A regional water and food-safety authority purifies samples on its liquid chromatographs (HPLC), often overnight and unattended. It is tendering for a fraction collector module that stands after the detector and puts chosen parts of the flow into well plates, sending the rest to waste. Bids are scored on price and on ten years of upkeep, so wearing parts should be ordinary trade items and the outlet tip must change without tools.

The module joins an existing stack. Its neighbours are 345 mm wide and 440 mm deep, located by two 10 mm studs, 2 mm high, 276 mm apart and 14 mm from the rear. The module above sheds its leaks 39 mm right of centre, 21 mm behind its front. Acetonitrile, methanol and dilute acids will drip inside. Staff load plates from the front.

The maker is an instrument firm with machining, sheet-metal and assembly shops. Its suppliers cover castings, pressings, mouldings, extrusions, sintered and printed parts, springs, glasswork, plating and circuit assembly.

| Need | Target or limit |
|---|---|
| Volume | 1,200 a year |
| Vessels | four plates, 127.76 × 85.48 mm, wells at 9 mm pitch, up to 44 mm tall; every well reached |
| Placing of outlet | within 1 mm |
| Change to next well | 1 s |
| Flow | 10 mL/min of water at no more than 6 bar |
| Volume from collect/waste switching to outlet | 25 µL |
| Height, mass | 225 mm, 15 kg |
| Load stacked on top | 300 N |
| Mains | 100–240 V, 180 W |
| Internal leak | reported before 5 mL collects; drained to a hose |
| Safety | IEC 61010-1; motion stops on opening; mains plug out before the housing opens |
| Factory cost | €1,600 |

# The design

**What the plates and the stack demand**

Two plates by two put the outermost wells 231 mm apart across and 153 mm apart in depth. Deep-well plates stand 44 mm tall on the tray, so the tip must travel above that and still come down into a 14.35 mm plate. The footprint is fixed at 345 × 440 mm, and it must also hold drives and electronics.

**Reaching 153 mm of depth without a Y slide**

- *Moving tray.* A 185 mm deep tray with 153 mm of travel takes 338 mm. The drive frame and rear electronics need about 200 mm more.
- *X, Y and Z slides.* With the needle over the rear row, a Y beam would stick out 153 mm behind its guide, into the electronics.
- *X slide with a swinging carrier.* The needle sits at 100 mm radius. The pivot stands 84 mm from the front row and 69 mm from the rear row, which needs ±134° of swing; I give ±140°.

I take the third. The needle reaches each point from the left or from the right, so X needs at least twice the radius, or a strip in the middle is lost. The stroke is 202 mm.

The raised tip is 59 mm above the nest floor, 15 mm over a deep-well plate. Z travels 60 mm; the floor of a standard well needs about 56 mm.

**Keeping the flow path short**

At 10 mL/min, water in a 0.25 mm bore loses 17 bar/m (128µQ/πd⁴). From a valve on the arm the capillary is about 0.22 m long: 3.8 bar, plus 0.1 bar in the needle. A valve fixed to the frame would add a free loop of about 190 mm, or 3.3 bar, and pass the 6 bar limit. The valve therefore rides on the arm.

The needle is a pre-cut 1/16 inch capillary, 50 mm long, with 0.5 mm bore. Its square end suits open wells and slit mats.

The volume is 10.8 µL in the capillary, 9.8 µL in the needle and 0.9 µL in its holder: 21.5 µL.

**Three axes from one type of motor**

Cost decides on one 42 mm stepper with encoder for all axes, five identical 20-tooth pulleys, and lead screws with acetal nuts instead of ball screws. The motor gives 0.12 N m at speed.

| Axis | Transmission | Needed | Available |
|---|---|---|---|
| X, 150 mm/s | 1:1 belt, lead 8 mm | 1.7 kg at 5 m/s², plus 5 N friction: 14 N | 2π × 0.12 × 0.5 / 0.008 = 47 N |
| Z, 60 mm/s | 1:1 belt, lead 4 mm | 5 N weight, 6.5 N pusher spring: under 12 N | 2π × 0.12 × 0.35 / 0.004 = 66 N |
| Theta, 150°/s | gears 42:18, belt 60:20 | 0.0015 kg m² at 50 rad/s²: 0.08 N m | 0.12 × 0.85 × 7 = 0.71 N m |

The masses are estimates. A plain belt on X would give only 19 N and 0.2 mm steps; the screw steps 0.04 mm. At 35% efficiency the Z screw does not run back. A slicker nut could let it, though the arm's 5 N then gives at most 5 × 0.004 / 2π = 0.003 N m; whether the motor holds that without current, or Z needs a brake, has to be tested.

The theta motor cannot sit on the arm. With its encoder it is 39 mm long, and only 27 mm is free above the arm when it is up, or between arm and slide when it is down. It hangs under the X slide's foot and turns a long pinion, along which the arm's acetal wheel slides. One full step moves the needle 0.45 mm; tooth play adds 0.2 mm.

The lower X rod is 10 mm thick over 290 mm and sags 0.09 mm under 17 N. The needle can stand 214 mm ahead of the Z rods, so the spring's 6.5 N makes 1.4 N m. Two ball bushings, each 45 mm long, take this as about 15 N at each of their ends.

**Holding vessels down**

A sprung foot round the needle presses on the plate while the needle withdraws. Its stroke is 30 mm. In a 44 mm plate the tip therefore stops 14 mm above the plate's base.

**Wet in front, dry behind**

A closed leak plane lies under the trays and falls about 1.1° to a sensor well of about 2 mL. Beyond that, liquid passes a weir into a gutter and a downpipe. An O-ring seals the pipe into a cup in the base, and a 5 mm spout empties the cup. Leaks from the module above run through a funnel and hose into the removable internal tray, then into the same gutter. They fall 9 mm from the funnel's centre, 1.8 mm inside its rim; whether drops splash over it is to be tested. A second, flatter leak sensor hangs there, beside that tray's drain. A steel wall separates this bay from the supply and the main board.

**Door, lock and mains**

A bottom-hinged door would lie 171 mm out under the tray as it is drawn. The door hinges at the top and opens 160°. Two friction hinges of 0.5 N m resist with 8 N at the height of the kicker pin, whose spring still gives 12 N at the end of its stroke, so an unlatched door stands ajar. A Hall switch and a plunger switch in series must both close before the drives are enabled.

A lever covers the left panel's rear screw and swings clear only across the mains inlet. That panel hides the lid's left-hand screws.

**Materials and processes at 1,200 a year**

| Pieces | Material | Process and what it asks |
|---|---|---|
| Top cover, side panels, door shell and liner | PC-ABS V0 | injection moulding; 0.7° draft, 3° at shut-offs |
| Base pan, leak pan, internal tray, hood | PP | injection moulding; resists the solvents |
| Tray base, rear guide, plate tray | PP-GF30 | injection moulding; stiffer over 300 mm |
| Pane, side door | PC | injection moulding |
| Chassis, rear panel, lid, column, frame walls | galvanised steel, 1.2 mm | punched and bent, 1.2 mm inside radius; no blanking dies to pay for |
| Safety lever, slot plate | galvanised steel | laser-cut; lever bent |
| Frame end plates | aluminium 6061 | laser-cut, 4 mm |
| Slide foot and head | aluminium 6061 | sawn from extrusion, then milled |
| Z arm | aluminium 6061 | milled from plate |
| Hub, shaft, pinion | stainless 303 | turned; pinion hobbed |
| Needle carrier | PPS-GF40 | injection moulding, gated at the hub |
| Needle holder | stainless 316 | milled |
| Rear-bay supports | foam | moulded; hold fans and board without brackets |

Rods, screws, bushings, bearings, belts, hinges, valve, needle, fans and the closed 24 V supply are bought.

**Leads and tubes that move**

A 20-core ribbon rolls in front of the frame wall to the slide. Three leads hang in a loop from slide to arm, held by a clip clear of rods and belts; a fourth runs apart from them to the arm's own home sensor. Inlet and waste tubes run under the lid, round the theta hub's sweep, to a comb on the valve. The needle tube goes down through the hollow theta hub.

**Building and servicing**

The arm, slide and transport frame are built outside. Chassis and tray base go onto the base pan, then the transport drops in from above. Supply, foam, boards and rear panel follow, then lock column, lid, side panels, trays, door and top cover. The needle is held by a finger-tight fitting. With the plate tray out, the internal tray is lifted 4 mm, moved 45 mm left past the lock column and drawn out.

**Check against the brief**

| Target | Verdict |
|---|---|
| Volume | about five a working day, which suits the processes chosen; the hours for assembly have to be worked out |
| Four plates, every well, 44 mm | met; 15 mm clearance |
| Placing 1 mm | missed at worst; step and tooth play total 0.65 mm before belt stretch. The plate can also lie 0.4 mm off in its nest, and the tray 0.25 mm off between its rails or 0.5 mm forward of its rear stop: 1.3 mm across or 1.55 mm in depth. Finer motor steps, a closer nest and a tray held against its stop have to be worked out, then tested |
| Next well 1 s | to be tested; within a plate, 16 mm of Z and 9 mm of X take 0.33 s before ramps. From a left-hand to a right-hand plate in the middle rows the carrier changes sides, and its swing of about 187° takes 1.2 s. The controller therefore fills rear left, front left, front right, rear right and crosses in the front row, lifting the foot 7 mm more over the tray's front and lowering it again while X runs: 16 mm of Z and 76 mm of X then take 0.77 s before ramps. A jump across the middle rows outside this order takes 1.5 s with its Z moves, a miss: X and theta must run faster, unless the buyer, who is still to be asked, can keep to the order |
| 10 mL/min, 6 bar | to be tested; water takes 3.9 bar from valve to tip, and about 0.7 m of inlet tube with 0.5 mm bore takes 0.8 bar: 4.7 bar, without the valve itself. Thick water–methanol mixtures need less flow |
| 25 µL | 21.5 µL without the valve's own passage, which may hold 3.5 µL; to be tested. If it holds more, the same needle with 0.25 mm bore brings the 21.5 µL down to 14.2 µL and the 4.7 bar up to 5.5 bar |
| Footprint, studs | met, 345 × 440 mm; studs 10 × 2 mm, 276 mm apart, 14 mm from the rear |
| Height | met, 202 mm over the studs; limit 225 mm |
| Mass | met, 13.5 kg of 15 kg |
| 300 N on top | to be tested; by estimate one cover rib reaches its lasting stress at about 195 N. Thicker ribs would mark the visible roof, so each has a twin 8 mm beside it: 2 × 195 = 390 N, if shared evenly |
| Mains 180 W | met; the supply takes 100–240 V, and the 5 A fuse limits the 24 V side to 120 W, which leaves 60 W for losses |
| Leak before 5 mL | to be tested on the leak plane, whose well spills at about 2 mL and must be wiped by hand. Drips into the internal tray drain past that sensor, so a second one hangs in the gutter beside the tray's drain. Only 5.7 mm is free there and the first is 7.9 mm high; this one is 3.7 mm. The flat floor round the drain can hold about 34 × 16 × 4 mm = 2.2 mL before any reaches it. The controller mutes it until a rinse has run off; to be tested with drips, and for drops that a rinse leaves on it |
| Safety | door stop and lever provided; IEC 61010-1 to be tested, once a way out for solvent vapour is worked out; missed for the mains plug. With the plug in, the lever still moves about 4°, and the right side panel can be taken off, though the lid stays fixed. That panel must be held until the left one is off, and the lever's nose must still keep a screwdriver off the left one's screw at 4°, or the screw, as it turns out, bends the lever away; both have to be worked out |
| Trade wearing parts | missed for the theta gear pair, which is our own; met for belts, bearings, bushings, nuts and the needle. A stock acetal wheel must replace ours; its number of teeth, which may shift the 7:1 ratio, has to be worked out. The steel pinion, with 70 mm of teeth between motor socket and journal, is no stock item and stays our own; its wear over ten years is to be tested |
| Tool-free tip | to be tested; the needle's fitting turns by hand, but the pusher's foot is a press fit on its rod, and with a plain hole round the needle it would have to come off first. It has a slot with a sprung side and a 1.5 mm neck, which snaps over the 1.6 mm needle: pushed up to the fitting, the foot turns aside by hand, and its flag with it. It must be snapped on again up there too; at the free tip it could bend the needle. For the change the controller first brings X to its left end and the carrier forward, where the raised flag clears lid and hinge |
| €1,600 | not costed; served by the common motor and pulleys, lead screws, sawn extrusions and punched sheet. Quotes are needed before release, as is a sum for ten years of upkeep |

Three more points stay open. Acetonitrile can craze the PC panes and the PC-ABS door liner, so splashes must be wiped off until a resistant material or coating is found. Dilute acids attack the bare zinc and aluminium in the wet bay, which need a protective finish. The carrier can reach the side walls, so the controller limits X and theta together; this must be proven, also for homing after a power cut.

The model that follows doesn't yet have the closer hold on plates and tray, the way out for vapour, the protective finish in the wet bay, the stock theta wheel, the hold on the right side panel, or a lever that still guards the left panel's screw at 4°. I won't release it without all six.

design.py (build123d, millimetres) builds the pieces and their assembly, and ends with product, the parts list, where each made piece names the folder of its shop programs. Its other words: bodies: what moves as one, the first standing still; joins: how the copies of a body hold; joints: a tree, each at 0 in the pose drawn; stops: copies that meet at the end of a range; couples: gears, screws, belts and cables; followers: pushed along until they touch; springs: their two ends; cables: drawn only; order: each copy with the way it comes from, and how far; show: about six seconds of the product at work; carries: the load of its use; yearly: how many are made in a year; spec: the ratings, loads, sizes and flows of such a product; drives: what moves each axis; tools: tool points with their payload; unit: two parts of one bought reducer or screw. Part 1 of 5:

FILE: design.py
"""Analytical fraction collector for an HPLC stack: an X, Z and theta robot carries a needle over a tray of well plates."""
import math

from build123d import *


# ---------------------------------------------------------------- housing
WIDTH, DEPTH, HEIGHT = 345, 440, 200
SIDE, FRONT, BACK = WIDTH / 2, -DEPTH / 2, DEPTH / 2
PLINTH, SHOULDER = 14, 185                  # lower and upper edge of door and side panels
COVER_X, COVER_FRONT, COVER_WALL = 162.5, -202, 2.4
BASE_Y, BASE_TOP = (-199, 213), PLINTH - 0.3
RECESS_R, RECESS_OFFSET = 72, 35            # the curved recess; its centre lies this far ahead of the face
WALL, THIN, RIB, DRAFT, INSIDE_R = 2.5, 2, 1.4, 0.7, 0.7
SHUT_OFF, CORNER_R = 3, 1                   # lean of a notch's sides, where the mould's halves shut on each other; radius between loaded walls
BOSS_D, PILOT_D = 6.4, 2.3                  # bosses for 2.9 thread-forming screws
CUP_D, CUP_BORE = 10.4, 6.8                 # sunk seats for pan heads
STUDS, STUD_D, STUD_H = [(side * 138, 206) for side in (-1, 1)], 10, 2
FOOT_H, FOOT_W = 0.6, 22                    # two runners under the base, in line with the studs
BASE_LABEL, BASE_DIMPLES = (97, 148), (-122, -116)
NAME_X, NAME_T = (-149.5, -75.5), 1.5
STATUS_X, STATUS_Z, STATUS_Y = (139.5, 150), (190.7, 194), -190
FUNNEL_AT, FUNNEL_D, FUNNEL_TOP = (36, -190.5), 25, 190
PAN_X, PAN_Y, PAN_Z = 66, (-201.5, -148), (178, 183)
PAN_SCREWS = [(side * 55, -154) for side in (-1, 1)]
TUBE_PORT, TUBE_PORT_SIZE = (0, -190), 12
BUTTON_X, BUTTON_Z, BUTTON_STROKE = (-147, -126), (3.5, 12.5), 3
BUTTON_LAMP = (-2.5, 2.5), (-2, 1)          # the small window in the button's face
DRAIN_AT, DRAIN_BORE, DRAIN_D, DRAIN_LOW = (39, -180.5), 7, 10, 7.6  # the leak plane's downpipe
OUTLET_D, OUTLET_Z, GLAND_D, GLAND_Z = 16.4, (2, 11), 13.4, 8.8  # its cup in the base pan; the gland squeezes a 10 x 2 O-ring by 15%
GLAND_LEAD = (0.9, 20)                      # length and angle of the gland's lead-in, ISO 3601-2
SPOUT_AT, SPOUT_D, SPOUT_BORE, SPOUT_SHANK = (DRAIN_AT[0], -189.5, 4.6), 7, 5, 3
PANEL_X, PANEL_FRONT = 161, -202            # rim and front edge of the side panels
PANEL_SCREWS = [(y, 21) for y in (-147, -20)]
PANEL_GATE_Y, GATE_POCKET = 70, (22, 0.8)   # the gate under each side panel; width and depth of the room that a gate's stub is given
PANEL_SEAM, SEAM_DEPTH = (185, 30), 0.5      # y and z of the seam round each panel's face
PANEL_STEP, PANEL_NICKS = 4.5, (-113, 97)   # the seam runs on along the top, so far from the face, with two nicks
PANEL_EAR, FASCIA_NICK = (26, 44), 131      # at the front of the left panel; in the internal tray's front
CATCH_SCREW, CATCH_BORE, CATCH_MOUTH = (166, 21), 8, 217.7  # the screw in the round seat at each panel's rear
COVER_HOOKS, HOOK_W, CATCH_X, CATCH_Z = (-100, 140), 12, COVER_X - 0.9, 173
COVER_LIPS, LIP_W, LIP_X = (-182, 70), 20, COVER_X - COVER_WALL - 0.15
SIDE_DOOR_END, SIDE_DOOR_Z = -2, (50, 146)
SIDE_DOOR_LIPS = (6, 3)                     # lower and upper; unequal, so that the door goes in one way only
MAGNET_AT, MAGNET_TIP = (-13.5, 61.7), -155  # the side door holds its magnet close to the code board
FRONT_MAGNET, SIDE_MAGNET = (10, 5), (12, 6)  # 35 and 11 mT at Hall switches that trip at 7 and 3.5 mT

# ---------------------------------------------------------------- front door
DOOR_BACK, PANE_Z, TRIM_H = -205, (54, 145), 3
BAND_Z = (PANE_Z[0] - TRIM_H, PANE_Z[1] + TRIM_H)
WINDOW_X, WINDOW_Z, SILL_Y = (-149.5, 138), (64, PANE_Z[1]), -209.5
LINER_Y, LINER_SEAT = DOOR_BACK - WALL, DOOR_BACK - 0.5  # the liner's front face, and the seats of its screws
PILOT_FLOOR = LINER_SEAT - 10               # the pilots in the shell reach 0.5 past their screws at least
PANE_INSIDE = SIDE - WALL + 0.05            # half the room between the pane's two ends
PANE_TABS, TAB_W, TAB_T, BARB = (-93, -27, 27, 93), 13, 1.6, 0.5
PANE_GROOVES = [(-145, -102), (-84, -36), (-18, 18), (36, 84), (102, 145)]  # between the tabs, along the pane's lower edge
HINGE_X, HINGE_Y, HINGE_Z, DOOR_SWING = 130, -213, 178, 160
HINGE_W, HINGE_TAPS, LEAF_T = 8, (25, 58), 1.5
LEAF_HOLES = [(dx, -drop) for dx in (-14, 14) for drop in (6, 21)]
LEAF_SCREWS = [(side * HINGE_X + dx, HINGE_Z + dz) for side in (-1, 1) for dx, dz in LEAF_HOLES]
LINTEL_Z = 150.7                            # a rib under the hinge leaves
LINER_RIBS = [(-165, 38), (-153, 38), (-109.7, LINTEL_Z), (109.7, LINTEL_Z), (150.3, 38), (165, 38)]
LINER_SCREWS = [(-150, 30), (0, 30), (150, 30), (0, 168), (156, 65), (156, 110), (-159.5, 100), (119, 56)]  # the last holds the liner beside hook and kicker
HOOK_X, HOOK_Z, HOOK_BARB = (144, 148), (62, 68), 2.5
HOOK_ROOT, HOOK_WINDOW = (HOOK_Z[0] - 0.8, HOOK_Z[1] + 0.8), 3.7  # the hook's height at the liner, and the width of the window beside it
BOLT_Y, BOLT_Z, BOLT_STROKE = (-191, -184), (55, 73), 3
BOLT_KNOB_Z, BOLT_PRONG, BOLT_SPRING, BOLT_PLAY = (58, 70), 3, 13, 0.35
CATCH_Y = BOLT_Y[1] + 0.6                   # the barb of the door's hook, behind the bolt
LATCH_COIL, PUSHER_COIL, KICKER_COIL = (4.2, 0.45), (6.5, 0.5), (5.5, 0.7)  # springs: outside and wire
KICKER_AT, KICKER_D, KICKER_FLANGE, KICKER_STROKE = (131, 56), 7.4, (9.5, 1.5), 4  # throws the unlatched door ajar
DOOR_SWITCH, DOOR_SWITCH_D, DOOR_SWITCH_STROKE, PEG_Y = (147, 82), 10, 3, -198  # and the tip of the door's peg that presses it
LOCK_X, LOCK_Z, LOCK_SCREWS = 131, (80, 110), (87, 103)

# ---------------------------------------------------------------- sheet metal
SHEET, BEND_R, EDGE_BREAK = 1.2, 1.2, 0.2
BEND = SHEET + BEND_R                       # from the outer corner to the flat
M3_CLEAR, COLLAR_D, COLLAR_H, STANDOFF_D = 3.4, 4.2, 1.1, 4.2
CHASSIS_X, CHASSIS_Y, CHASSIS_Z = 158.5, (-196, 212), (10, 190)
FLOOR, INNER_X, CEILING = CHASSIS_Z[0] + SHEET, CHASSIS_X - SHEET, CHASSIS_Z[1] - SHEET
REAR_Y = CHASSIS_Y[1]
BASE_SCREWS = [(-110, -180), (140, -180), (-110, -20), (140, -20), (-148, 126), (70, 160)]
BASE_RIBS = [(-153, -182), (-110, -182), (-35, -169.5), (100, -198), (140, -198), (153, -182)]  # x and front end; the outer two carry the chassis's walls
LID_SCREWS = [(y, 176) for y in (-158, -120, -10, 180)]
LID_FLANGES = [(-170, -110), (-90, 50), (90, 130), (150, 202)]  # the top cover's hooks flex into their gaps
BEAD_PITCH, BEAD_L, BEAD_W, BEAD_R, BEAD_H = 45, 276, 8, 3, 4.5  # across the lid; sizes of the flat top
BEADS = [-110 + BEAD_PITCH * k for k in range(5)]
RIB_PAIR = 8                                # the top cover's ribs stand in pairs, so far apart
REAR_SCREWS, REAR_FLANGE_Z = [(202, z) for z in (40, 145)], (32, 160)
COLUMN_X, COLUMN_BACK, COLUMN_Z = 120, -172, (50, 158)
BOLT_HEEL, BOLT_POCKET = COLUMN_X + SHEET + BOLT_STROKE, (4.5, BOLT_SPRING - BOLT_STROKE)
COLUMN_SCREWS = [(-182, z) for z in (92, 146)]
EARTH_AT = (50, 126)                        # on the floor behind the transport wall
ROD_X, ROD_T, RISER_Y, SWITCH_Z = sum(BUTTON_X) / 2, 3, (121, 126), 22

# ---------------------------------------------------------------- rear bay
PORT_Z, CARD_PORT_Z, PORT_RISE, DSUB_LOCK = 150, 178, 6.4, 4.94
BOARD_T, BOARD_CORNER = 1.6, 1.5
MAIN_X, MAIN_Y, MAIN_Z = 140, (134, REAR_Y - 0.5), PORT_Z - PORT_RISE - BOARD_T
DSUB = {"E": (16.9, 25), "A": (25.2, 33.3)}  # IEC 60807-3 shells E and A: width of the shell, pitch of the posts
MAIN_DSUBS = [("A", 117), ("E", 80), ("E", 38)]  # cooler, remote, RS-232
CARD_DSUBS = [("A", 32), ("E", -19)]        # BCD output, relay contacts
CAN_X, DC_OUT_X, CONFIG_X = (11, -8), (-56, -69), -123
CAN_PEGS, DC_PEG = (11.43, 6.45), 3.4       # pitch of an RJ45 jack's pegs; how far the pegs stand behind the rear panel
SLOT_X, SLOT_Z, SLOT_SCREW_DX, SLOT_SCREW_Z = 3.5, (164, 185.5), 69, CARD_PORT_Z
CARD_SIZE, CARD_Z = (116, 62), CARD_PORT_Z - PORT_RISE - BOARD_T
SUPPLY_X, SUPPLY_FRONT, SUPPLY_H = (-152, 34), 134, 66
SUPPLY_SCREWS, INLET_AT, LEVER_SCREW = [(-119, 41), (21, 41)], (-136, 34), (-148, 80)
LEVER_SWING, JOGGLE_DROP, JOGGLE = 10, 4.5, 4.6  # the joggle begins so far under the screw, and lifts the lever over the inlet
LEVER_CORNER, HALF_SHEAR = (16, 9), (3.6, 0.7)  # the lever's upper corner ends its swing on a half-sheared peg of this size
VENT_X, VENT_Z, VENT_PITCH, VENT_GRID, VENT_SIZE = 22.5, 14, (17.5, 6), (8, 9), (14, 3)
FAN, FAN_T = 60, 25
MAIN_FAN_AT, EXHAUST_FAN_AT = (-125, 173, MAIN_Z - FAN / 2), (95, 180, FLOOR + FAN / 2)
FOAM_X, FOAM_Y, FOAM_PEGS = 154, (135, 211), [(147, 180), (-147, 204)]
RISER_LANE, SOCKET_Y = 123, 146             # where leads rise behind the transport wall, and the row of sockets
MAIN_SOCKETS = {"main fan": -113, "supply": -97, "slide": -25, "card": 14, "leak": 40, "exhaust fan": 56,
                "x encoder": 73, "x motor": 90, "code": 107, "lock": 126}

# ---------------------------------------------------------------- trays
DECK_Z, DECK_X, DECK_Y = 22, 155, (-188, -3)
PLANE_X, PLANE_Y, GUTTER_Y = 148.5, (-173.5, -5.5), (-185.5, -175.5)  # the leak plane, and the rinse gutter ahead of it
WELL_AT, WELL_Z, WEIR_Z, WEIR_W, GUTTER_END_Z = (20, -165), FLOOR + THIN, 16, 20, 17.5
PLANE_FALL = [(6, WELL_Z), (25, WEIR_Z), (245, 20.3)]  # distance from the well, and level of the floor
RIDGE_X, RIDGE_FRONT, RAIL_H = (108, 118), -164, 3.5  # the ridge between the two trays
LEAK_PEG, LEAK_PEG_Z, LEAK_LEAD_Z = (WELL_AT[0] + 10, WELL_AT[1]), 18.5, 21.1
GUTTER_PEG, GUTTER_PEG_Z = (118, DRAIN_AT[1]), 18.7  # for the second leak sensor, downstream of the internal tray's drain
PATCH_AT, PATCH_PITCH, PATCH_GRID, PATCH_D = (-97, -35), (8, 8), (13, 7), 2.5
GRILLE_SIZE, GRILLE_T, GRILLE_Z = (102, 56), 1, DECK_Z - 1.2
GUIDE_X, GUIDE_TOP, GUIDE_SCREWS = (-153, 112), 65, [(-120, 28), (80, 28)]
CODE_X, CODE_Z, CODE_WINDOW = [-110 + 39 * k for k in range(6)], 51.5, (22, 9)
CODE_BOARD_X, CODE_BOARD_H, CODE_SCREWS = (-151, 110), 20, (-130, -12.5, 65.5)
PLATE, PLATE_H = (127.76, 85.48), 14.35      # ANSI/SLAS 1-2004 footprint and 2-2004 height
WELL_PITCH, NEST_PLAY, NEST_Z = 9, 0.8, DECK_Z + THIN
NEST_X, NEST_Y, RIM_H, RIM_CHAMFER = (-86.5, 45.5), (-141.5, -51.5), 6, 1.45
CLIP_SPAN, CLIP_T, CLIP_BARB = (3.5, 22), 1.3, (6, 1.1)  # tip and root from the nest's middle; length and reach of the barb
CODE_TAB_W, CODE_TAB_Y, CODE_TAB_Z = 15, 0.5, (CODE_Z - 3, CODE_Z + 3)  # the tabs narrow to 12, and stop 0.8 short of their sensors
DECK_SCREWS = [(sum(NEST_X) / 2, -140), (sum(NEST_X) / 2, -25), (-125, sum(NEST_Y) / 2), (85, sum(NEST_Y) / 2)]  # under the tray's bars
TRAY_X, FASCIA_Y, FASCIA_Z, UPSTAND_Z = (-152.7, 111.7), -202, (15, 45), 59
FASCIA_HOLLOW = (FASCIA_Y + WALL, FASCIA_Y + 11)  # the grip under each tray's front
TRAY_BACK = DECK_Y[1] + 0.2                 # where the tray meets the rear guide
BASIN_X, BASIN_BACK, BASIN_TOP, BASIN_DRAIN, BASIN_FALL = (114.5, 152.5), -10, 44, (133.5, DRAIN_AT[1]), 3.5
HOOD_Y, HOOD_TOP, RINSE_AT = (-128, -62), 62, (128, -76)
HOOD_SCREWS = [(133.5, -117), (141, -97)]
RINSE_THREAD, DELAY_EAR = (8, 1, 7), 10.5   # M8 x 1 and its length; from the stem to the delay sensor's screw
HOSE_AT, HOSE_END, HOSE_CLIP_Z = (140, -152), 52, 70  # the top funnel's drain ends clear of the lifted internal tray

# ---------------------------------------------------------------- transport
X_HOME, X_STROKE, Z_STROKE = -109, 202, 60
THETA_Y, THETA_PARK, THETA_SWING, REACH = -89, 135, 140, 100
PLATE_T, FRAME_X = 4, (-153, 137)           # end plates, and the room between them
RAIL_Y, RAIL_TOP, WALL_Y, FLANGE = 10.6, 62, 117.5, 15.5
RAIL_SCREWS, RAIL_FEET = [(20, z) for z in (26, 42)], [(x, 20) for x in (-60, 80)]
WALL_SCREWS, WALL_FEET = [(127, z) for z in (72, 170)], [(x, 127) for x in (-90, 0)]
RIBBON_X, RIBBON_Z, RIBBON_WINDOW, RIBBON_OFF = -25, 125, 32, 1.5
X_RODS, X_ROD_D, X_ROD_END_D, X_BUSH = [(44, 42), (99, 170)], 10, 8, (19, 29)
X_BUFFER, X_BUSH_RECESS = (18, 5), 3        # the buffers meet the bushings at both ends of the stroke, 2 before metal does
X_SPINDLE, X_LEAD, Z_LEAD, SPINDLE_D, JOURNAL_D = (44, 22), 8, 4, 8, 5
BELT_PITCH, BELT_W, BELT_T, BELT_LINE = 2, 6, 0.8, 0.254  # GT2; the cord lies BELT_LINE outside the pulley
X_BELT, Z_BELT, THETA_BELT = 240, 110, 382
SMALL_TEETH, LARGE_TEETH, PULLEY_HUB, PULLEY_FACE, PULLEY_L = 20, 60, 6, 7, 14
X_SPAN, Z_SPAN = [(length - SMALL_TEETH * BELT_PITCH) / 2 for length in (X_BELT, Z_BELT)]
X_BELT_RISE = 8                             # degrees
X_MOTOR = (X_SPINDLE[0] + X_SPAN * math.cos(math.radians(X_BELT_RISE)), X_SPINDLE[1] + X_SPAN * math.sin(math.radians(X_BELT_RISE)))
MOTOR, MOTOR_L, MOTOR_HOLES, MOTOR_PILOT, MOTOR_SHAFT, ENCODER_L = 42.3, 28, 31, 22, 18, 11  # NEMA 17
SHAFT_FLAT, TENSION = 2, 3                  # the flat's distance from the axis; travel of the slotted mounts
SMALL_BEARING, HUB_BEARING = (5, 11, 12.5, 6.9), (10, 19, 21, 12.9)  # F685ZZ, F6800ZZ: bore, outside, flange, inner ring
BEARING_W, BEARING_FLANGE, SHIM_T = 5, 1, 0.5
BEARING_SEAT, HUB_BEARING_SEAT, X_BUSH_SEAT = 11.03, 19.03, 19.03  # with room for retaining compound
SLIP = 0.01                                 # comes off the radius of a journal
JOURNAL_R, HUB_R = JOURNAL_D / 2 - SLIP, HUB_BEARING[0] / 2 - SLIP
FOOT_X, HEAD_X, SLIDE_Y = 42, 35, (16, 111)
SHELF_Z, HEAD_Z, LUG = (53, 61), (180, 187), 12
Z_RODS, Z_ROD_D, Z_ROD_SEAT = [(side * 26, 25) for side in (-1, 1)], 8, 4
Z_BUSH, Z_BUSH_FLANGE, Z_BUSH_HOLES = (15, 45), (32, 21, 5), 24  # LMH8LUU
NUT_D, NUT_L, NUT_FLANGE, NUT_HOLES, NUT_RECESS = 10.2, 15, (22, 12, 3.5), 16, 8
Z_MOTOR, THETA_MOTOR = (21.5, 80), (-21.5, 80)
Z_SPINDLE = (Z_MOTOR[0], Z_MOTOR[1] - Z_SPAN)
MODULE, PINION_TEETH, WHEEL_TEETH, BACKLASH, WHEEL_W = 0.8, 18, 42, 0.05, 8
GEAR_SPAN, GEAR_ANGLE = MODULE * (PINION_TEETH + WHEEL_TEETH) / 2, -55
WHEEL_AT = (THETA_MOTOR[0] + GEAR_SPAN * math.cos(math.radians(GEAR_ANGLE)), THETA_MOTOR[1] + GEAR_SPAN * math.sin(math.radians(GEAR_ANGLE)))
THETA_RATIO = WHEEL_TEETH / PINION_TEETH * LARGE_TEETH / SMALL_TEETH
PINION_Z, PINION_HUB, PINION_NECK_D = (62, 77, 147), (12, 5), 6.5  # lower end and span of the teeth; hub and its set screw
ARM_Z, BEAM_X, ARM_BOSS_R = (148, 162), 12, 15
VALVE_AT, VALVE_BODY, VALVE_HOLES, VALVE_PORTS = (-32, 155), (16, 34, 18), 26, 9
VALVE_RISE = 7                              # from the valve's screws up to its ports
ARM_LEAD_HOLE, VALVE_LEAD_Y = (0, VALVE_AT[0]), 8  # the leads rise where the theta belt's runs stand wide apart; the valve's turns in behind its coil
LEAD_CLIP_AT, LEAD_DROP, LEAD_PITCH = (12, 34.8), 5, 1.5  # under the arm: it keeps the three leads' loop off the Z rod, spindle and belt
TUBE_D, CAPILLARY_D = 1.6, 0.8              # 1/16 inch to and from the valve, 1/32 inch on to the needle
COMB_T, COMB_Z, ROOF_LANE = 2, 183, (150, 4)  # the inlet and waste tubes run under the lid along this x and y, and loop to the comb on the valve
ROOF_DROPS = (2, 4)                         # the two tubes' depths under the lid
ROOF_CLIPS = [(110, -130, 0), (ROOF_LANE[0], -60, 90), (115, ROOF_LANE[1], 0), (15, ROOF_LANE[1], 0)]  # x, y and heading
HOME_BOARD, HOME_EYE, HOME_SCREWS = ((-21, 13), 13), 8.5, (0, -8)  # a sensor board's span and width; places of its sensor and screws along it
X_HOME_AT, Z_HOME_AT, THETA_HOME_Y, CARRIER_EYE = (-70, 48.5), (7.5, 155), THETA_Y + 24.5, 68
X_HOME_POST, THETA_HOME_POST, Z_BUFFER = 1, 2, 12
ARM_BACK, VANE_AT, VANE = 71, (Z_HOME_AT[0] - HOME_EYE, 78.3), (6, 30)  # the Z sensor passes this post under the head at 1 mm
RAIL_LEAD_HOLE, BUSH_D, ARM_ROOF = (X_HOME_AT[0], 20), 8, 3
SLIDE_BOARD_W, SLIDE_BOARD_Z = 44, (52, 187)
SLIDE_BOARD_SCREWS = [(x, z) for z in (57, 183.5) for x in (-8, 8)]
LOCK_BOARD, LOCK_BOARD_AT, LOCK_BOARD_HOLES, LOCK_BOARD_POST = (30, 43), (139, 134.5), [(10.5, -17), (10.5, 17), (-10.5, -17)], 4
LOCK_SOCKETS, DOOR_SENSOR = {"main": (-6, 10), "coil": (0, -17), "delay": (11.6, -7), "door": (7, 9)}, (147, 133)
CODE_SOCKET_X = -90                         # where the X home sensor plugs into the code board
SLIDE_SOCKETS = {"z motor": (1, 72), "z encoder": (1, 88), "theta motor": (-1, 72), "theta encoder": (-1, 88), "arm": (1, 132), "z home": (1, 150)}

# ---------------------------------------------------------------- needle carrier
CARRIER_Z, CARRIER_R, HUB_SEAT = (138, 146), (16, 11), 142.5
THETA_STOP = (26, 0)                        # a post that meets the arm 4 degrees past each end of the swing
HUB_FLANGE_D, HUB_PCD, HUB_BORE, HUB_SCREW_ANGLES = 26, 19, 6, (60, 180, 300)
HUB_FLAT, HUB_PEG, HUB_PEG_D = 4.5, (HUB_PCD / 2, 0), 2.5  # clock the pulley and the carrier to the hub
HOLDER_X, HOLDER_W, HOLDER_H, HOLDER_SCREWS = (88.5, 105), 22, 13.5, [(92, side * 6.5) for side in (-1, 1)]
NEEDLE_D, NEEDLE_BORE, NEEDLE_L, PORT_DEPTH, PORT_HIGH = 1.6, 0.5, 50, 8.5, 9.75
PUSHER_Y, PUSHER_D, PUSHER_STROKE, FLAG_Z, FLAG_T = 6.5, 3, 30, 151, 3
PUSHER_KNURL, PUSHER_THREAD, SPRING_SEAT = 8, 7, (6.8, 11)
HOLDER_Z = CARRIER_Z[0] - HOLDER_H
TIP_Z = HOLDER_Z + PORT_DEPTH - NEEDLE_L
PUSHER_SPRING = HOLDER_Z + SPRING_SEAT[1] - TIP_Z - WALL

# ---------------------------------------------------------------- features
CUT = Mode.SUBTRACT
WAYS = {"+x": (1, 0, 0), "-x": (-1, 0, 0), "+y": (0, 1, 0), "-y": (0, -1, 0), "+z": (0, 0, 1), "-z": (0, 0, -1)}


def section(axis, level):
    """The sketch plane across an axis; its two directions are the other axes, in the order x, y, z."""
    return {"x": Plane.YZ.offset(level), "y": Plane.XZ.offset(-level), "z": Plane.XY.offset(level)}[axis]


def both(half, centre=0):
    return centre - half, centre + half


def mid(span):
    return (span[0] + span[1]) / 2


def inset(span, by):
    return span[0] + by, span[1] - by


def rectangle(u, v, r=0, mode=Mode.ADD):
    """Sketches a rectangle between limits."""
    with Locations((mid(u), mid(v))):
        size = abs(u[1] - u[0]), abs(v[1] - v[0])
        RectangleRounded(*size, r, mode=mode) if r else Rectangle(*size, mode=mode)


def disc(centre, d, mode=Mode.ADD):
    with Locations(centre):
        Circle(d / 2, mode=mode)


def outline(*corners, mode=Mode.ADD):
    """Sketches a polygon through corners, whichever way round they run."""
    area = sum(a[0] * b[1] - a[1] * b[0] for a, b in zip(corners, corners[1:] + corners[:1]))
    Polygon(*(corners if area > 0 else corners[::-1]), align=None, mode=mode)


def lozenge(a, ra, b, rb, mode=Mode.ADD):
    """Sketches two circles and the straight flanks between them."""
    heading = math.atan2(b[1] - a[1], b[0] - a[0])
    spread = math.acos((ra - rb) / math.dist(a, b))
    touch = lambda c, r, side: (c[0] + r * math.cos(heading + side * spread), c[1] + r * math.sin(heading + side * spread))
    far = lambda c, r: (c[0] + r * math.cos(heading), c[1] + r * math.sin(heading))
    with BuildLine(mode=Mode.PRIVATE) as rim:
        Line(touch(a, ra, -1), touch(b, rb, -1))
        ThreePointArc(touch(b, rb, -1), far(b, rb), touch(b, rb, 1))
        Line(touch(b, rb, 1), touch(a, ra, 1))
        ThreePointArc(touch(a, ra, 1), far(a, -ra), touch(a, ra, -1))
    make_face(rim.edges(), mode=mode)


def raise_sketch(sketch, axis, start, end, draft=0, mode=Mode.ADD):
    """Extrudes a flat sketch along an axis from start to end; with draft it narrows towards the end."""
    way = Vector(WAYS[("+" if end > start else "-") + axis])
    faces = [section(axis, start) * face for face in sketch.faces()]
    if not draft:
        return extrude(faces, abs(end - start), dir=way, mode=mode)
    solids = [Solid.extrude(face, way * abs(end - start)) for face in faces]
    neutral = Plane(section(axis, start).origin, z_dir=way)
    add([s.draft([f for f in s.faces() if abs(f.normal_at().dot(way)) < 0.5], neutral, draft) for s in solids], mode=mode)


def hollow(sketch, axis, start, end, r=INSIDE_R, mode=CUT):
    """Cores a moulding out from its open side, with draft and a rounded floor."""
    with BuildPart(mode=Mode.PRIVATE) as core:
        raise_sketch(sketch, axis, start, end, DRAFT)
        fillet(core.faces().sort_by(Axis((0, 0, 0), WAYS["+" + axis]))[-1 if end > start else 0].edges(), r)
    add(core.part, mode=mode)


def oblong(u, v, r):
    with BuildSketch(mode=Mode.PRIVATE) as plan:
        rectangle(u, v, r)
    return plan.sketch


def pad(x, y, z, along="z", r=0, draft=0, mode=Mode.ADD):
    """A block between limits, extruded from the first limit of one axis to the second, with corner radius r."""
    limits = dict(x=x, y=y, z=z)
    start, end = limits.pop(along)
    with BuildSketch(mode=Mode.PRIVATE) as plan:
        rectangle(*limits.values(), r)
    raise_sketch(plan.sketch, along, start, end, draft, mode)


def posts(centres, d, along, start, end, draft=0, mode=Mode.ADD):
    """Round posts along an axis; centres are given on the two other axes."""
    with BuildSketch(mode=Mode.PRIVATE) as plan:
        with Locations(*centres):
            Circle(d / 2)
    raise_sketch(plan.sketch, along, start, end, draft, mode)


def holes(centres, d, along, start, end, draft=0):
    posts(centres, d, along, start, end, draft, CUT)


def drilled(centres, d, along, start, depth):
    """Blind holes that end in the drill's point. A negative depth runs against the axis."""
    way = math.copysign(1, depth)
    holes(centres, d, along, start, start + depth)
    for centre in centres:
        bottom = section(along, start + depth).from_local_coords(centre)
        add(Solid.make_cone(d / 2, 0, 0.3 * d, Plane(bottom, z_dir=Vector(WAYS["+" + along]) * way)), mode=CUT)


def tapped(centres, along, start, way, depths):
    """Blind M3 threads; depths are those of the hole and of the thread."""
    drilled(centres, 2.5, along, start, way * depths[0])
    holes(centres, 3, along, start, start + way * depths[1])


def bosses(centres, along, root, tip, floor=None):
    """Moulded screw bosses, with their pilot holes down to floor."""
    posts(centres, BOSS_D, along, root, tip, DRAFT)
    holes(centres, PILOT_D, along, tip, root if floor is None else floor, 0.55)


def cups(centres, along, face, seat):
    """Sunk screw seats, from the outer face of a moulding down to what it is screwed to."""
    way = math.copysign(1, seat - face)
    posts(centres, CUP_D, along, face + way, seat, DRAFT)
    holes(centres, CUP_BORE, along, face, seat - way * THIN, DRAFT)
    holes(centres, M3_CLEAR, along, seat - way * THIN, seat)


def fold(along, span, corner, legs):
    """A right-angled bend of sheet: its outer corner, and the signed outside lengths of its two legs."""
    (u, v), (lu, lv) = corner, legs
    tu, tv = math.copysign(SHEET, lu), math.copysign(SHEET, lv)
    with BuildSketch(mode=Mode.PRIVATE) as angle:
        outline((u, v), (u + lu, v), (u + lu, v + tv), (u + tu, v + tv), (u + tu, v + lv), (u, v + lv))
        fillet(angle.vertices().sort_by_distance((u + tu, v + tv, 0))[0], BEND_R)
        fillet(angle.vertices().sort_by_distance((u, v, 0))[0], BEND)
    raise_sketch(angle.sketch, along, *span)


def collars(centres, along, near, far):
    """Extruded M3 threads in sheet, as long as a nut's: the screw enters at the near face, the collar stands on the far one."""
    top = far + math.copysign(COLLAR_H, far - near)
    posts(centres, COLLAR_D, along, far, top)
    holes(centres, 3, along, near, top)


def turned(*profile):
    """Revolves a profile of (radius, z) about the z axis."""
    with BuildSketch(Plane.XZ, mode=Mode.PRIVATE) as half:
        outline(*profile)
    revolve(half.sketch, Axis.Z)


def teeth(count, start, end):
    """Involute spur teeth of 20 degrees on a full disc, one of them on +x."""
    pitch = MODULE * count / 2
    base, tip, root = pitch * math.cos(math.radians(20)), pitch + MODULE, pitch - 1.25 * MODULE
    involute = lambda r: math.tan(a := math.acos(min(base / r, 1))) - a
    half = lambda r: (math.pi * MODULE / 2 - BACKLASH) / (2 * pitch) + involute(pitch) - involute(r)
    low = max(base, root)
    with BuildSketch(mode=Mode.PRIVATE) as wheel:
        with BuildLine():
            for k in range(count):
                spot = lambda r, side, n=k: (r * math.cos(t := 2 * math.pi * n / count + side * half(r)), r * math.sin(t))
                for side in (-1, 1):
                    ThreePointArc(spot(low, side), spot((low + tip) / 2, side), spot(tip, side))
                    if low > root:
                        Line(spot(root, side), spot(low, side))
                Line(spot(tip, -1), spot(tip, 1))
                Line(spot(root, 1), spot(root, -1, k + 1))
        make_face()
    raise_sketch(wheel.sketch, "z", start, end)


def dsub_opening(shell, x, z):
    """Sketches the D-shaped cut-out and the two post holes of a connector."""
    width, pitch = DSUB[shell]
    top, bottom = width / 2 + 1, width / 2 - 0.7
    outline((x - top, z + 5), (x + top, z + 5), (x + bottom, z - 5), (x - bottom, z - 5))
    for side in (-1, 1):
        disc((x + side * pitch / 2, z), 3.2)


def grid(first, pitch, count):
    return [(first[0] + i * pitch[0], first[1] + j * pitch[1]) for i in range(count[0]) for j in range(count[1])]


def square(centre, pitch):
    return grid((centre[0] - pitch / 2, centre[1] - pitch / 2), (pitch, pitch), (2, 2))


def polar(radius, degrees):
    return radius * math.cos(math.radians(degrees)), radius * math.sin(math.radians(degrees))


def pulley_radius(count):
    return count * BELT_PITCH / (2 * math.pi) - BELT_LINE


# ================================================================ covers, moulded; their origin is the module's
def base_plan(wall):
    """The base pan seen from above, a wall's thickness inside its outline."""
    with BuildSketch(mode=Mode.PRIVATE) as plan:
        rectangle(both(COVER_X - wall), inset(BASE_Y, wall), 3.5 - wall)
        disc((0, BASE_Y[0] - RECESS_OFFSET), 2 * (RECESS_R + wall), CUT)
    return plan.sketch


def base_notches(mode=CUT):
    """Where the rim gives way to the chassis, the power button and the side panels' gates."""
    pad(both(PAN_X), (BASE_Y[0] - 1, -155), (BASE_TOP, CHASSIS_Z[0]), draft=SHUT_OFF, mode=mode)
    pad(both(CHASSIS_X + 0.65), both(4, BASE_Y[1]), (BASE_TOP, CHASSIS_Z[0]), draft=SHUT_OFF, mode=mode)
    pad(inset(BUTTON_X, -0.8), both(4, BASE_Y[0]), (BASE_TOP, BUTTON_Z[0] - 0.2), draft=SHUT_OFF, mode=mode)
    for side in (-1, 1):
        pad(both(4, side * COVER_X), both(GATE_POCKET[0] / 2, PANEL_GATE_Y), (BASE_TOP, BASE_TOP - GATE_POCKET[1]), draft=SHUT_OFF, mode=mode)


def make_base_pan():
    """The plinth. It stays dry: the leak plane's downpipe is sealed into the cup in the recess, which the spout empties at floor level."""
    top, floor = CHASSIS_Z[0], FOOT_H + WALL
    sx, sy, sz = SPOUT_AT
    with BuildPart() as pan:
        raise_sketch(base_plan(0), "z", BASE_TOP, FOOT_H, DRAFT)
        fillet(pan.faces().sort_by(Axis.Z)[0].edges(), 2)
        hollow(base_plan(WALL), "z", BASE_TOP, floor)
        base_notches()
        for x, y in STUDS:  # the sockets take the studs of the module below
            pad(both(FOOT_W / 2, x), (BASE_Y[0] + 9, BASE_Y[1] - 0.5), (WALL, 0), r=2)
            pad(both(STUD_D / 2 + THIN, x), (y - STUD_D / 2 - THIN, BASE_Y[1] - 1), (floor, STUD_H + WALL), r=1)
        holes(STUDS, STUD_D + 0.6, "z", 0, STUD_H + 0.3, 10)
        pad(BASE_LABEL, (BASE_Y[0], BASE_Y[0] + 0.3), (4, 11), "y", r=1, mode=CUT)
        holes([(x, mid(BUTTON_Z)) for x in BASE_DIMPLES], 2, "y", BASE_Y[0], BASE_Y[0] + 0.3)
        for x, front in BASE_RIBS:
            pad(both(RIB / 2, x), (front, 200), (floor, top), draft=DRAFT)
        for y in (-160, -30, 100):  # saddles of the switch rod
            pad(both(5, ROD_X), both(RIB / 2, y), (floor, top), draft=DRAFT)
            pad(both(ROD_T / 2 + 0.25, ROD_X), both(2, y), (top, 5), draft=DRAFT, mode=CUT)
        posts(BASE_SCREWS, BOSS_D, "z", FOOT_H, 0)
        bosses(BASE_SCREWS, "z", floor, top, floor=1.2)
        posts([DRAIN_AT], OUTLET_D, "z", top, 0, DRAFT)
        posts([DRAIN_AT], OUTLET_D - 0.4, "z", top, OUTLET_Z[1])
        pad(both(SPOUT_D / 2 + 1.5, sx), (sy, DRAIN_AT[1]), (top, 0), draft=0.5)
        holes([DRAIN_AT], DRAIN_D + 0.4, "z", GLAND_Z, OUTLET_Z[0], DRAFT)
        holes([DRAIN_AT], GLAND_D, "z", OUTLET_Z[1], GLAND_Z)
        long, angle = GLAND_LEAD
        holes([DRAIN_AT], GLAND_D, "z", OUTLET_Z[1] - long, OUTLET_Z[1], -angle)
        fillet(pan.edges(Select.LAST).filter_by(GeomType.CIRCLE), 0.2)
        holes([(sx, sz)], SPOUT_D, "y", sy - 1, sy + SPOUT_SHANK)
        holes([(sx, sz)], SPOUT_BORE, "y", sy, DRAIN_AT[1])
    return pan.part


SPOUT_PROFILE = [(SPOUT_BORE / 2, -SPOUT_SHANK), (3.2, -SPOUT_SHANK), (SPOUT_D / 2 + 0.03, 0.6 - SPOUT_SHANK), (SPOUT_D / 2 + 0.03, 0), (4.3, 0), (4.3, 1),
                 (SPOUT_D / 2, 1), (SPOUT_D / 2, 7.5), (3.1, 9), (SPOUT_BORE / 2, 9)]


def make_drain_spout():
    """Takes the waste hose. Water breaks out of its bore at 6 mm of head; the weir stands 14 above it."""
    with BuildPart() as spout:
        turned(*SPOUT_PROFILE)
    return spout.part


def cover_plan(wall):
    """The top cover seen from above, a wall's thickness inside its outline."""
    with BuildSketch(mode=Mode.PRIVATE) as plan:
        rectangle(both(COVER_X - wall), inset((COVER_FRONT, BACK), wall), 3.4 - wall)
        disc((0, COVER_FRONT - RECESS_OFFSET), 2 * (RECESS_R + wall), CUT)
        rectangle(inset(NAME_X, -wall), (COVER_FRONT - 1, COVER_FRONT + NAME_T + wall), mode=CUT)
    return plan.sketch


def cover_notch(mode=CUT):
    """Where the skirt gives way to the rear panel."""
    pad(both(153), both(4, BACK), (SHOULDER, CHASSIS_Z[1]), draft=SHUT_OFF, mode=mode)


def make_top_cover():
    centre, under = (0, COVER_FRONT - RECESS_OFFSET), HEIGHT - COVER_WALL
    with BuildPart() as cover:
        raise_sketch(cover_plan(0), "z", SHOULDER, HEIGHT, DRAFT)
        edges = cover.faces().sort_by(Axis.Z)[-1].edges()
        fillet(edges.filter_by(lambda e: not (NAME_X[0] - 1 < e.center().X < NAME_X[1] + 1 and e.center().Y < 0)), 1.2)
        hollow(cover_plan(COVER_WALL), "z", SHOULDER, under, 0.5)
        with BuildSketch(mode=Mode.PRIVATE) as lip:  # the stepped lip under the recess
            disc(centre, 2 * (RECESS_R + 1.5))
            disc(centre, 2 * (RECESS_R - 0.8), CUT)
            rectangle(both(PAN_X), (COVER_FRONT + 2, 0), mode=Mode.INTERSECT)
        raise_sketch(lip.sketch, "z", SHOULDER, SHOULDER + 2)
        cover_notch()
        for x in [side * x for side in (-1, 1) for x in (35, 35 + RIB_PAIR, 100, 100 + RIB_PAIR)]:  # ribs that carry a stacked module down to the inner cover
            pad(both(RIB / 2, x), (-145 if abs(x) < RECESS_R else -192, 205), (under, CHASSIS_Z[1]), draft=DRAFT)
        for y in BEADS:  # they bear on the lid's beads
            pad(both(120), both(BEAD_W / 2 + BEAD_H + 0.4, y), (CHASSIS_Z[1], CHASSIS_Z[1] + BEAD_H), draft=45, mode=CUT)
        for y in [BEADS[0] + (k - 0.5) * BEAD_PITCH + shift for k in range(8) for shift in both(RIB_PAIR / 2)]:  # cross ribs, between the beads
            pad(both(150), both(RIB / 2, y), (under, CHASSIS_Z[1]), draft=DRAFT)
        posts(STUDS, STUD_D, "z", HEIGHT, HEIGHT + STUD_H, 15)
        fillet(cover.edges().group_by(Axis.Z)[-1], 1.8)
        holes(STUDS, STUD_D - 3.6, "z", under, under + STUD_H, 25)
        with BuildSketch(mode=Mode.PRIVATE) as hooks:  # snap into the side panels, and are free once these are unscrewed
            for side in (-1, 1):
                x0, x1 = side * (COVER_X - COVER_WALL), side * (CATCH_X - 0.1)
                outline((x0, SHOULDER), (x1, SHOULDER), (x1, CATCH_Z), (side * COVER_X, CATCH_Z), (x1, CATCH_Z - 3), (x0 + side * 0.2, CATCH_Z - 3))
        for y in COVER_HOOKS:
            raise_sketch(hooks.sketch, "y", *both(HOOK_W / 2, y))
        pad(STATUS_X, both(3, COVER_FRONT), STATUS_Z, mode=CUT)
    return cover.part


def make_name_plate():
    with BuildPart() as plate:
        Box(NAME_X[1] - NAME_X[0] - 0.8, HEIGHT - SHOULDER - 0.4, NAME_T, align=(Align.CENTER, Align.MIN, Align.MIN))
    return plate.part


def make_light_guide():
    """Leads the status lamp's light up from the lock board and out through the top cover. Origin: the window's lower edge."""
    depth, high, drop = STATUS_Y - COVER_FRONT, STATUS_Z[1] - STATUS_Z[0], STATUS_Z[0] - COLUMN_Z[1]
    with BuildPart() as guide:
        with BuildSketch(mode=Mode.PRIVATE) as side:
            outline((0, 0), (depth - 1.5, 0), (depth - 1.5, -drop), (depth + 1.5, -drop), (depth + 1.5, 0), (depth - 1.5, high), (0, high))
            rectangle((COVER_WALL + 0.2, COVER_WALL + 1.7), (high, high + 1.2))
        for end in both((STATUS_X[1] - STATUS_X[0]) / 2 - 0.05):
            raise_sketch(side.sketch, "x", 0, end, DRAFT)
    return guide.part


def panel_plan(side, wall):
    """A side panel seen from the side, a wall's thickness inside its outline."""
    with BuildSketch(mode=Mode.PRIVATE) as plan:
        rectangle(inset((PANEL_FRONT, BACK), wall), inset((PLINTH, SHOULDER), wall), max(3 - wall, 1))
        if side < 0:
            rectangle((PANEL_FRONT - 1, SIDE_DOOR_END + wall), inset(SIDE_DOOR_Z, -wall), mode=CUT)
    return plan.sketch


def panel_notches(side, mode=CUT):
    """The air slots in a side panel's rear wall, and the ways for the top cover's hooks."""
    rim = side * PANEL_X
    for level in [127 + 7.8 * k for k in range(7)]:
        pad((rim, rim + side * 7), both(4, BACK), both(2.75, level), "x", draft=SHUT_OFF, mode=mode)
    for hook in COVER_HOOKS:
        pad((rim, side * CATCH_X), both(HOOK_W / 2 + 0.5, hook), (SHOULDER - 4, SHOULDER + 1), "x", mode=mode)


def side_panel(side):
    """What the two side panels share; side is 1 on the right and -1 on the left."""
    rim, face, y, z = side * PANEL_X, side * SIDE, (PANEL_FRONT, BACK), (PLINTH, SHOULDER)
    inner = face - side * WALL
    with BuildPart(mode=Mode.PRIVATE) as panel:
        raise_sketch(panel_plan(side, 0), "x", rim, face, DRAFT)
        fillet(panel.faces().sort_by(Axis.X)[-1 if side > 0 else 0].edges().filter_by(lambda e: abs(e.center().Z - mid(z)) > 60 or e.center().Y > 100), 1.5)
        hollow(panel_plan(side, WALL), "x", rim, inner)
        (rear, low), floor, step = PANEL_SEAM, face - side * SEAM_DEPTH, (SHOULDER - 0.7, SHOULDER + 1)
        pad((face, floor), (y[0] - 1, rear), both(0.5, low), "x", mode=CUT)
        pad((face, floor), both(0.5, rear), (low - 0.5, SHOULDER), "x", mode=CUT)
        pad((face, face - side * PANEL_STEP), (y[0] - 1, rear + 0.6), step, "x", draft=DRAFT, mode=CUT)
        for nick in PANEL_NICKS:
            pad((face - side * (PANEL_STEP - 1), face - side * (PANEL_STEP + 2)), both(2.5, nick), inset(step, 0.1), "x", mode=CUT)
        panel_notches(side)
        x, level = side * CATCH_SCREW[0], CATCH_SCREW[1]
        pad((inner, rim), (REAR_Y + SHEET, BACK - 1), (z[0] + 1, level + CATCH_BORE / 2 + 1.5), "x", draft=0.5)
        holes([(x, level)], CATCH_BORE, "y", BACK, REAR_Y + SHEET + THIN, 0.5)
        holes([(x, level)], M3_CLEAR, "y", BACK, REAR_Y)
        pad((x, rim), (CATCH_MOUTH, BACK), both(CATCH_BORE / 2 - 0.2, level), "x", mode=CUT)  # on the left, the safety lever's nose swings in here
        for rib in (40, 120):
            pad((inner, side * (CHASSIS_X + 2.5)), both(RIB / 2, rib), (z[0] + 1, z[1] - 1), "x", draft=DRAFT)
        for hook in COVER_HOOKS:
            pad((inner, side * (CATCH_X + 2)), both(8, hook), (CATCH_Z - 0.1, CATCH_Z + RIB + 0.1), "x", draft=DRAFT)
            pad((side * (CATCH_X + 2), side * CATCH_X), both(7.5, hook), (CATCH_Z, CATCH_Z + RIB), "x")
        for lip in COVER_LIPS:  # held by the top cover's skirt
            pad((rim, side * (CHASSIS_X + 0.2)), both(LIP_W / 2, lip), (SHOULDER - WALL, SHOULDER), "x")
            pad((side * LIP_X, side * (CHASSIS_X + 0.2)), both(LIP_W / 2, lip), (SHOULDER, SHOULDER + 3), "x")
        cups(PANEL_SCREWS, "x", face, side * CHASSIS_X)
    return panel.part


def make_left_panel():
    with BuildPart() as panel:
        add(side_panel(-1))
        key = SIDE_DOOR_Z[1] + SIDE_DOOR_LIPS[1] + 0.2  # bars the side door's wide lip
        pad((-PANEL_X, -CHASSIS_X - 0.2), (PANEL_FRONT + 0.2, PANEL_FRONT + WALL), (key, key + 6), "x")
        pad((-PANEL_X, -CHASSIS_X - 0.2), (DOOR_BACK + 0.4, PANEL_FRONT + WALL), PANEL_EAR, "x", r=2)
    return panel.part


def make_right_panel():
    with BuildPart() as panel:
        add(side_panel(1))
        pad((SIDE, SIDE - WALL), both(8, mid(BOLT_Y)), both(10, mid(BOLT_Z)), "x", r=4, mode=CUT)  # room for a finger on the latch button
    return panel.part

def make_side_door():
    """A translucent hat section whose lips slide between the left panel and the chassis."""
    y, z, lips = (PANEL_FRONT, SIDE_DOOR_END), inset(SIDE_DOOR_Z, 0.25), (-PANEL_X + 0.25, -CHASSIS_X - 0.25)
    with BuildPart() as door:
        pad((lips[0], -SIDE), y, z, "x", r=3, draft=DRAFT)
        fillet(door.faces().sort_by(Axis.X)[0].edges(), 1.5)
        pad(lips, y, (z[0] - SIDE_DOOR_LIPS[0], z[1] + SIDE_DOOR_LIPS[1]), "x")
        with BuildSketch(mode=Mode.PRIVATE) as roots:  # of the lips; the left panel's edge leaves room for no larger radius
            for edge, side in zip(z, (-1, 1)):
                x, lean = lips[0], math.tan(math.radians(DRAFT))
                outline((x, edge), (x - 1, edge - side * lean), (x, edge - side), (x + 1, edge), (x, edge + side))
                fillet(roots.vertices().sort_by_distance((x, edge, 0))[0], 0.5)
        raise_sketch(roots.sketch, "y", *inset(y, 3))
        hollow(oblong(inset(y, THIN), inset(z, THIN), 1), "x", lips[1], -SIDE + THIN)
        d, long = SIDE_MAGNET  # the magnet lies on a rib in this tube
        posts([MAGNET_AT], d + 3.2, "x", -SIDE + THIN, MAGNET_TIP, DRAFT)
        holes([MAGNET_AT], d + 0.2, "x", MAGNET_TIP, -SIDE + THIN, 0.5)
        pad((-SIDE + THIN, MAGNET_TIP - long), both(d / 2 + 0.5, MAGNET_AT[0]), both(RIB / 2, MAGNET_AT[1]), "x", draft=DRAFT)
    return door.part


def pan_notch(mode=CUT):
    """Where the rim gives way to the funnel."""
    pad(both(9, FUNNEL_AT[0]), both(3, PAN_Y[0]), (PAN_Z[1], PAN_Z[0] + THIN), draft=SHUT_OFF, mode=mode)


def make_top_leak_pan():
    """Closes the recess from below. The tubes enter by its square port."""
    floor = PAN_Z[0] + THIN
    with BuildPart() as pan:
        pad(both(PAN_X - 0.5), PAN_Y, PAN_Z[::-1], r=4, draft=DRAFT)
        hollow(oblong(both(PAN_X - 0.5 - THIN), inset(PAN_Y, THIN), 2), "z", PAN_Z[1], floor)
        with BuildSketch(mode=Mode.PRIVATE) as ribs:  # a low frame round the port, and a short slanting rib to the right of it
            frame = both(TUBE_PORT_SIZE, TUBE_PORT[0]), (PAN_Y[0] + 1, TUBE_PORT[1] + TUBE_PORT_SIZE + 1)
            rectangle(*frame)
            rectangle(*[inset(span, 1) for span in frame], mode=CUT)
            with Locations((TUBE_PORT[0] + 17, TUBE_PORT[1] + 7)):
                Rectangle(7, 1, rotation=30)
        raise_sketch(ribs.sketch, "z", floor, floor + 0.8)
        for size, start, end, mode in ((TUBE_PORT_SIZE + 3, floor, PAN_Z[1], Mode.ADD), (TUBE_PORT_SIZE, PAN_Z[1], PAN_Z[0], CUT)):
            with BuildSketch(mode=Mode.PRIVATE) as port:
                with Locations(TUBE_PORT):
                    Rectangle(size, size, rotation=45)
            raise_sketch(port.sketch, "z", start, end, DRAFT * (mode == CUT), mode)
        pan_notch()
        posts([FUNNEL_AT], 10.6, "z", PAN_Z[0], PAN_Z[0] - 2.5)
        holes([FUNNEL_AT], 7, "z", floor, PAN_Z[0] - 2.5)
        bosses(PAN_SCREWS, "z", floor, CEILING)
    return pan.part


def make_leak_funnel():
    """Catches the drip of the module above. Its weight and its hose draw it onto its shoulder. Origin: its seat on the pan."""
    r, top = FUNNEL_D / 2, FUNNEL_TOP - PAN_Z[0] - THIN
    with BuildPart() as funnel:
        turned((2, -6), (3.2, -6), (3.6, -5), (3.6, 0), (5.5, 0), (r - 1.1, 1.6), (r, top), (r - 1.7, top), (r - 2.7, 3.2), (2.1, 1.2))
        fillet(funnel.edges().group_by(Axis.Z)[-1], 0.6)
        fillet(funnel.edges().filter_by(GeomType.CIRCLE).filter_by(lambda e: e.radius > r - 3 and e.center().Z < top - 1), 1)
    return funnel.part


def make_power_button():
    """Origin: the middle of its face; it is pressed along +y."""
    w, h = (BUTTON_X[1] - BUTTON_X[0]) / 2, (BUTTON_Z[1] - BUTTON_Z[0]) / 2
    with BuildPart() as button:
        pad(both(w), (9, 0), both(h), "y", r=1, draft=DRAFT)
        hollow(oblong(both(w - 1.5), both(h - 1.5), 0.8), "y", 9, 1.5, 0.5)
        for side in (-1, 1):  # cheeks beside the rod
            pad((side * (ROD_T / 2 + 0.05), side * (ROD_T / 2 + 1.3)), (1.5, 4.5), both(h - 1), "y")
        pad(BUTTON_LAMP[0], (0, 1.5), BUTTON_LAMP[1], "y", mode=CUT)
    return button.part


def make_switch_rod():
    """Links the button to the supply's switch."""
    nose, low, top = COVER_FRONT + 1.5, 5, CHASSIS_Z[0] - 0.3
    with BuildPart() as rod:
        with BuildSketch():
            rectangle((nose, RISER_Y[1]), (low, top))
            rectangle((nose, nose + 9), (low, BUTTON_Z[1] - 1.7))
            rectangle(RISER_Y, (low, SWITCH_Z + 4))
            rectangle((RISER_Y[1], RISER_Y[1] + 2.8), both(1.5, SWITCH_Z))
        extrude(amount=ROD_T)
    return rod.part


# ================================================================ front door
def hinge_notches(mode=CUT):
    """Room for the hinge arms while the door is up."""
    for side in (-1, 1):
        pad(both(HINGE_W / 2 + 0.65, side * HINGE_X), (DOOR_BACK, HINGE_Y + 1), both(3, SHOULDER - 1), "y", draft=SHUT_OFF, mode=mode)


def make_door_shell():
    """The two white bands and, sunk between them, the frame behind the pane."""
    sunk, liner = FRONT + WALL, LINER_Y
    with BuildPart() as shell:
        for z in ((PLINTH, BAND_Z[0]), (BAND_Z[1], SHOULDER)):
            pad(both(SIDE), (DOOR_BACK, FRONT), z, "y", draft=DRAFT)
        fillet(shell.faces().group_by(Axis.Y)[0].edges().sort_by(Axis.Z)[-1], 4)
        fillet(shell.edges().filter_by(lambda e: abs(e.center().X) > SIDE - 1 and e.center().Y < FRONT + 3 or e.center().Z < PLINTH + 1 and e.center().Y < FRONT + 1), 1.2)
        with BuildPart(mode=Mode.PRIVATE) as frame:
            pad(both(SIDE - WALL), (DOOR_BACK, sunk), inset(BAND_Z, -1), "y", draft=DRAFT)
            fillet(frame.faces().sort_by(Axis.Y)[0].edges().filter_by(Axis.Z), CORNER_R)
        add(frame.part)
        for z in ((PLINTH, BAND_Z[0]), (BAND_Z[1], SHOULDER)):
            hollow(oblong(both(SIDE - WALL), inset(z, WALL), 1.3), "y", DOOR_BACK, sunk, CORNER_R)
        with BuildPart(mode=Mode.PRIVATE) as behind:
            pad(both(SIDE - 2 * WALL), (DOOR_BACK, sunk + WALL), inset(BAND_Z, -4), "y", draft=DRAFT)
            pad(inset(WINDOW_X, -THIN), (sunk + WALL, SILL_Y), inset(WINDOW_Z, -THIN), "y", draft=DRAFT, mode=CUT)
            fillet(behind.faces().sort_by(Axis.Y)[0].edges(), CORNER_R)
        add(behind.part, mode=CUT)
        pad(WINDOW_X, (sunk, SILL_Y), WINDOW_Z, "y", draft=DRAFT, mode=CUT)
        for x in PANE_TABS:
            pad(both(TAB_W / 2, x), (sunk + WALL, SILL_Y), (PANE_Z[0] - 1.6, PANE_Z[0]), "y", draft=DRAFT)
            pad(both(TAB_W / 2 + 0.3, x), (sunk, sunk + WALL), (PANE_Z[0], PANE_Z[0] + TAB_T + 1), "y", mode=CUT)
        for span in PANE_GROOVES:
            pad(span, (sunk, sunk + 1), (PANE_Z[0], PANE_Z[0] + 1.2), "y", mode=CUT)
        posts([KICKER_AT], 3.6, "y", sunk + WALL, sunk + WALL + 3)  # centres the kicker's spring
        bosses(LEAF_SCREWS, "y", sunk, liner - LEAF_T)
        for x, z in LINER_SCREWS:
            root = sunk + WALL * (BAND_Z[0] < z < BAND_Z[1])
            bosses([(x, z)], "y", root, liner, floor=min(root, PILOT_FLOOR))
        hinge_notches()
    return shell.part
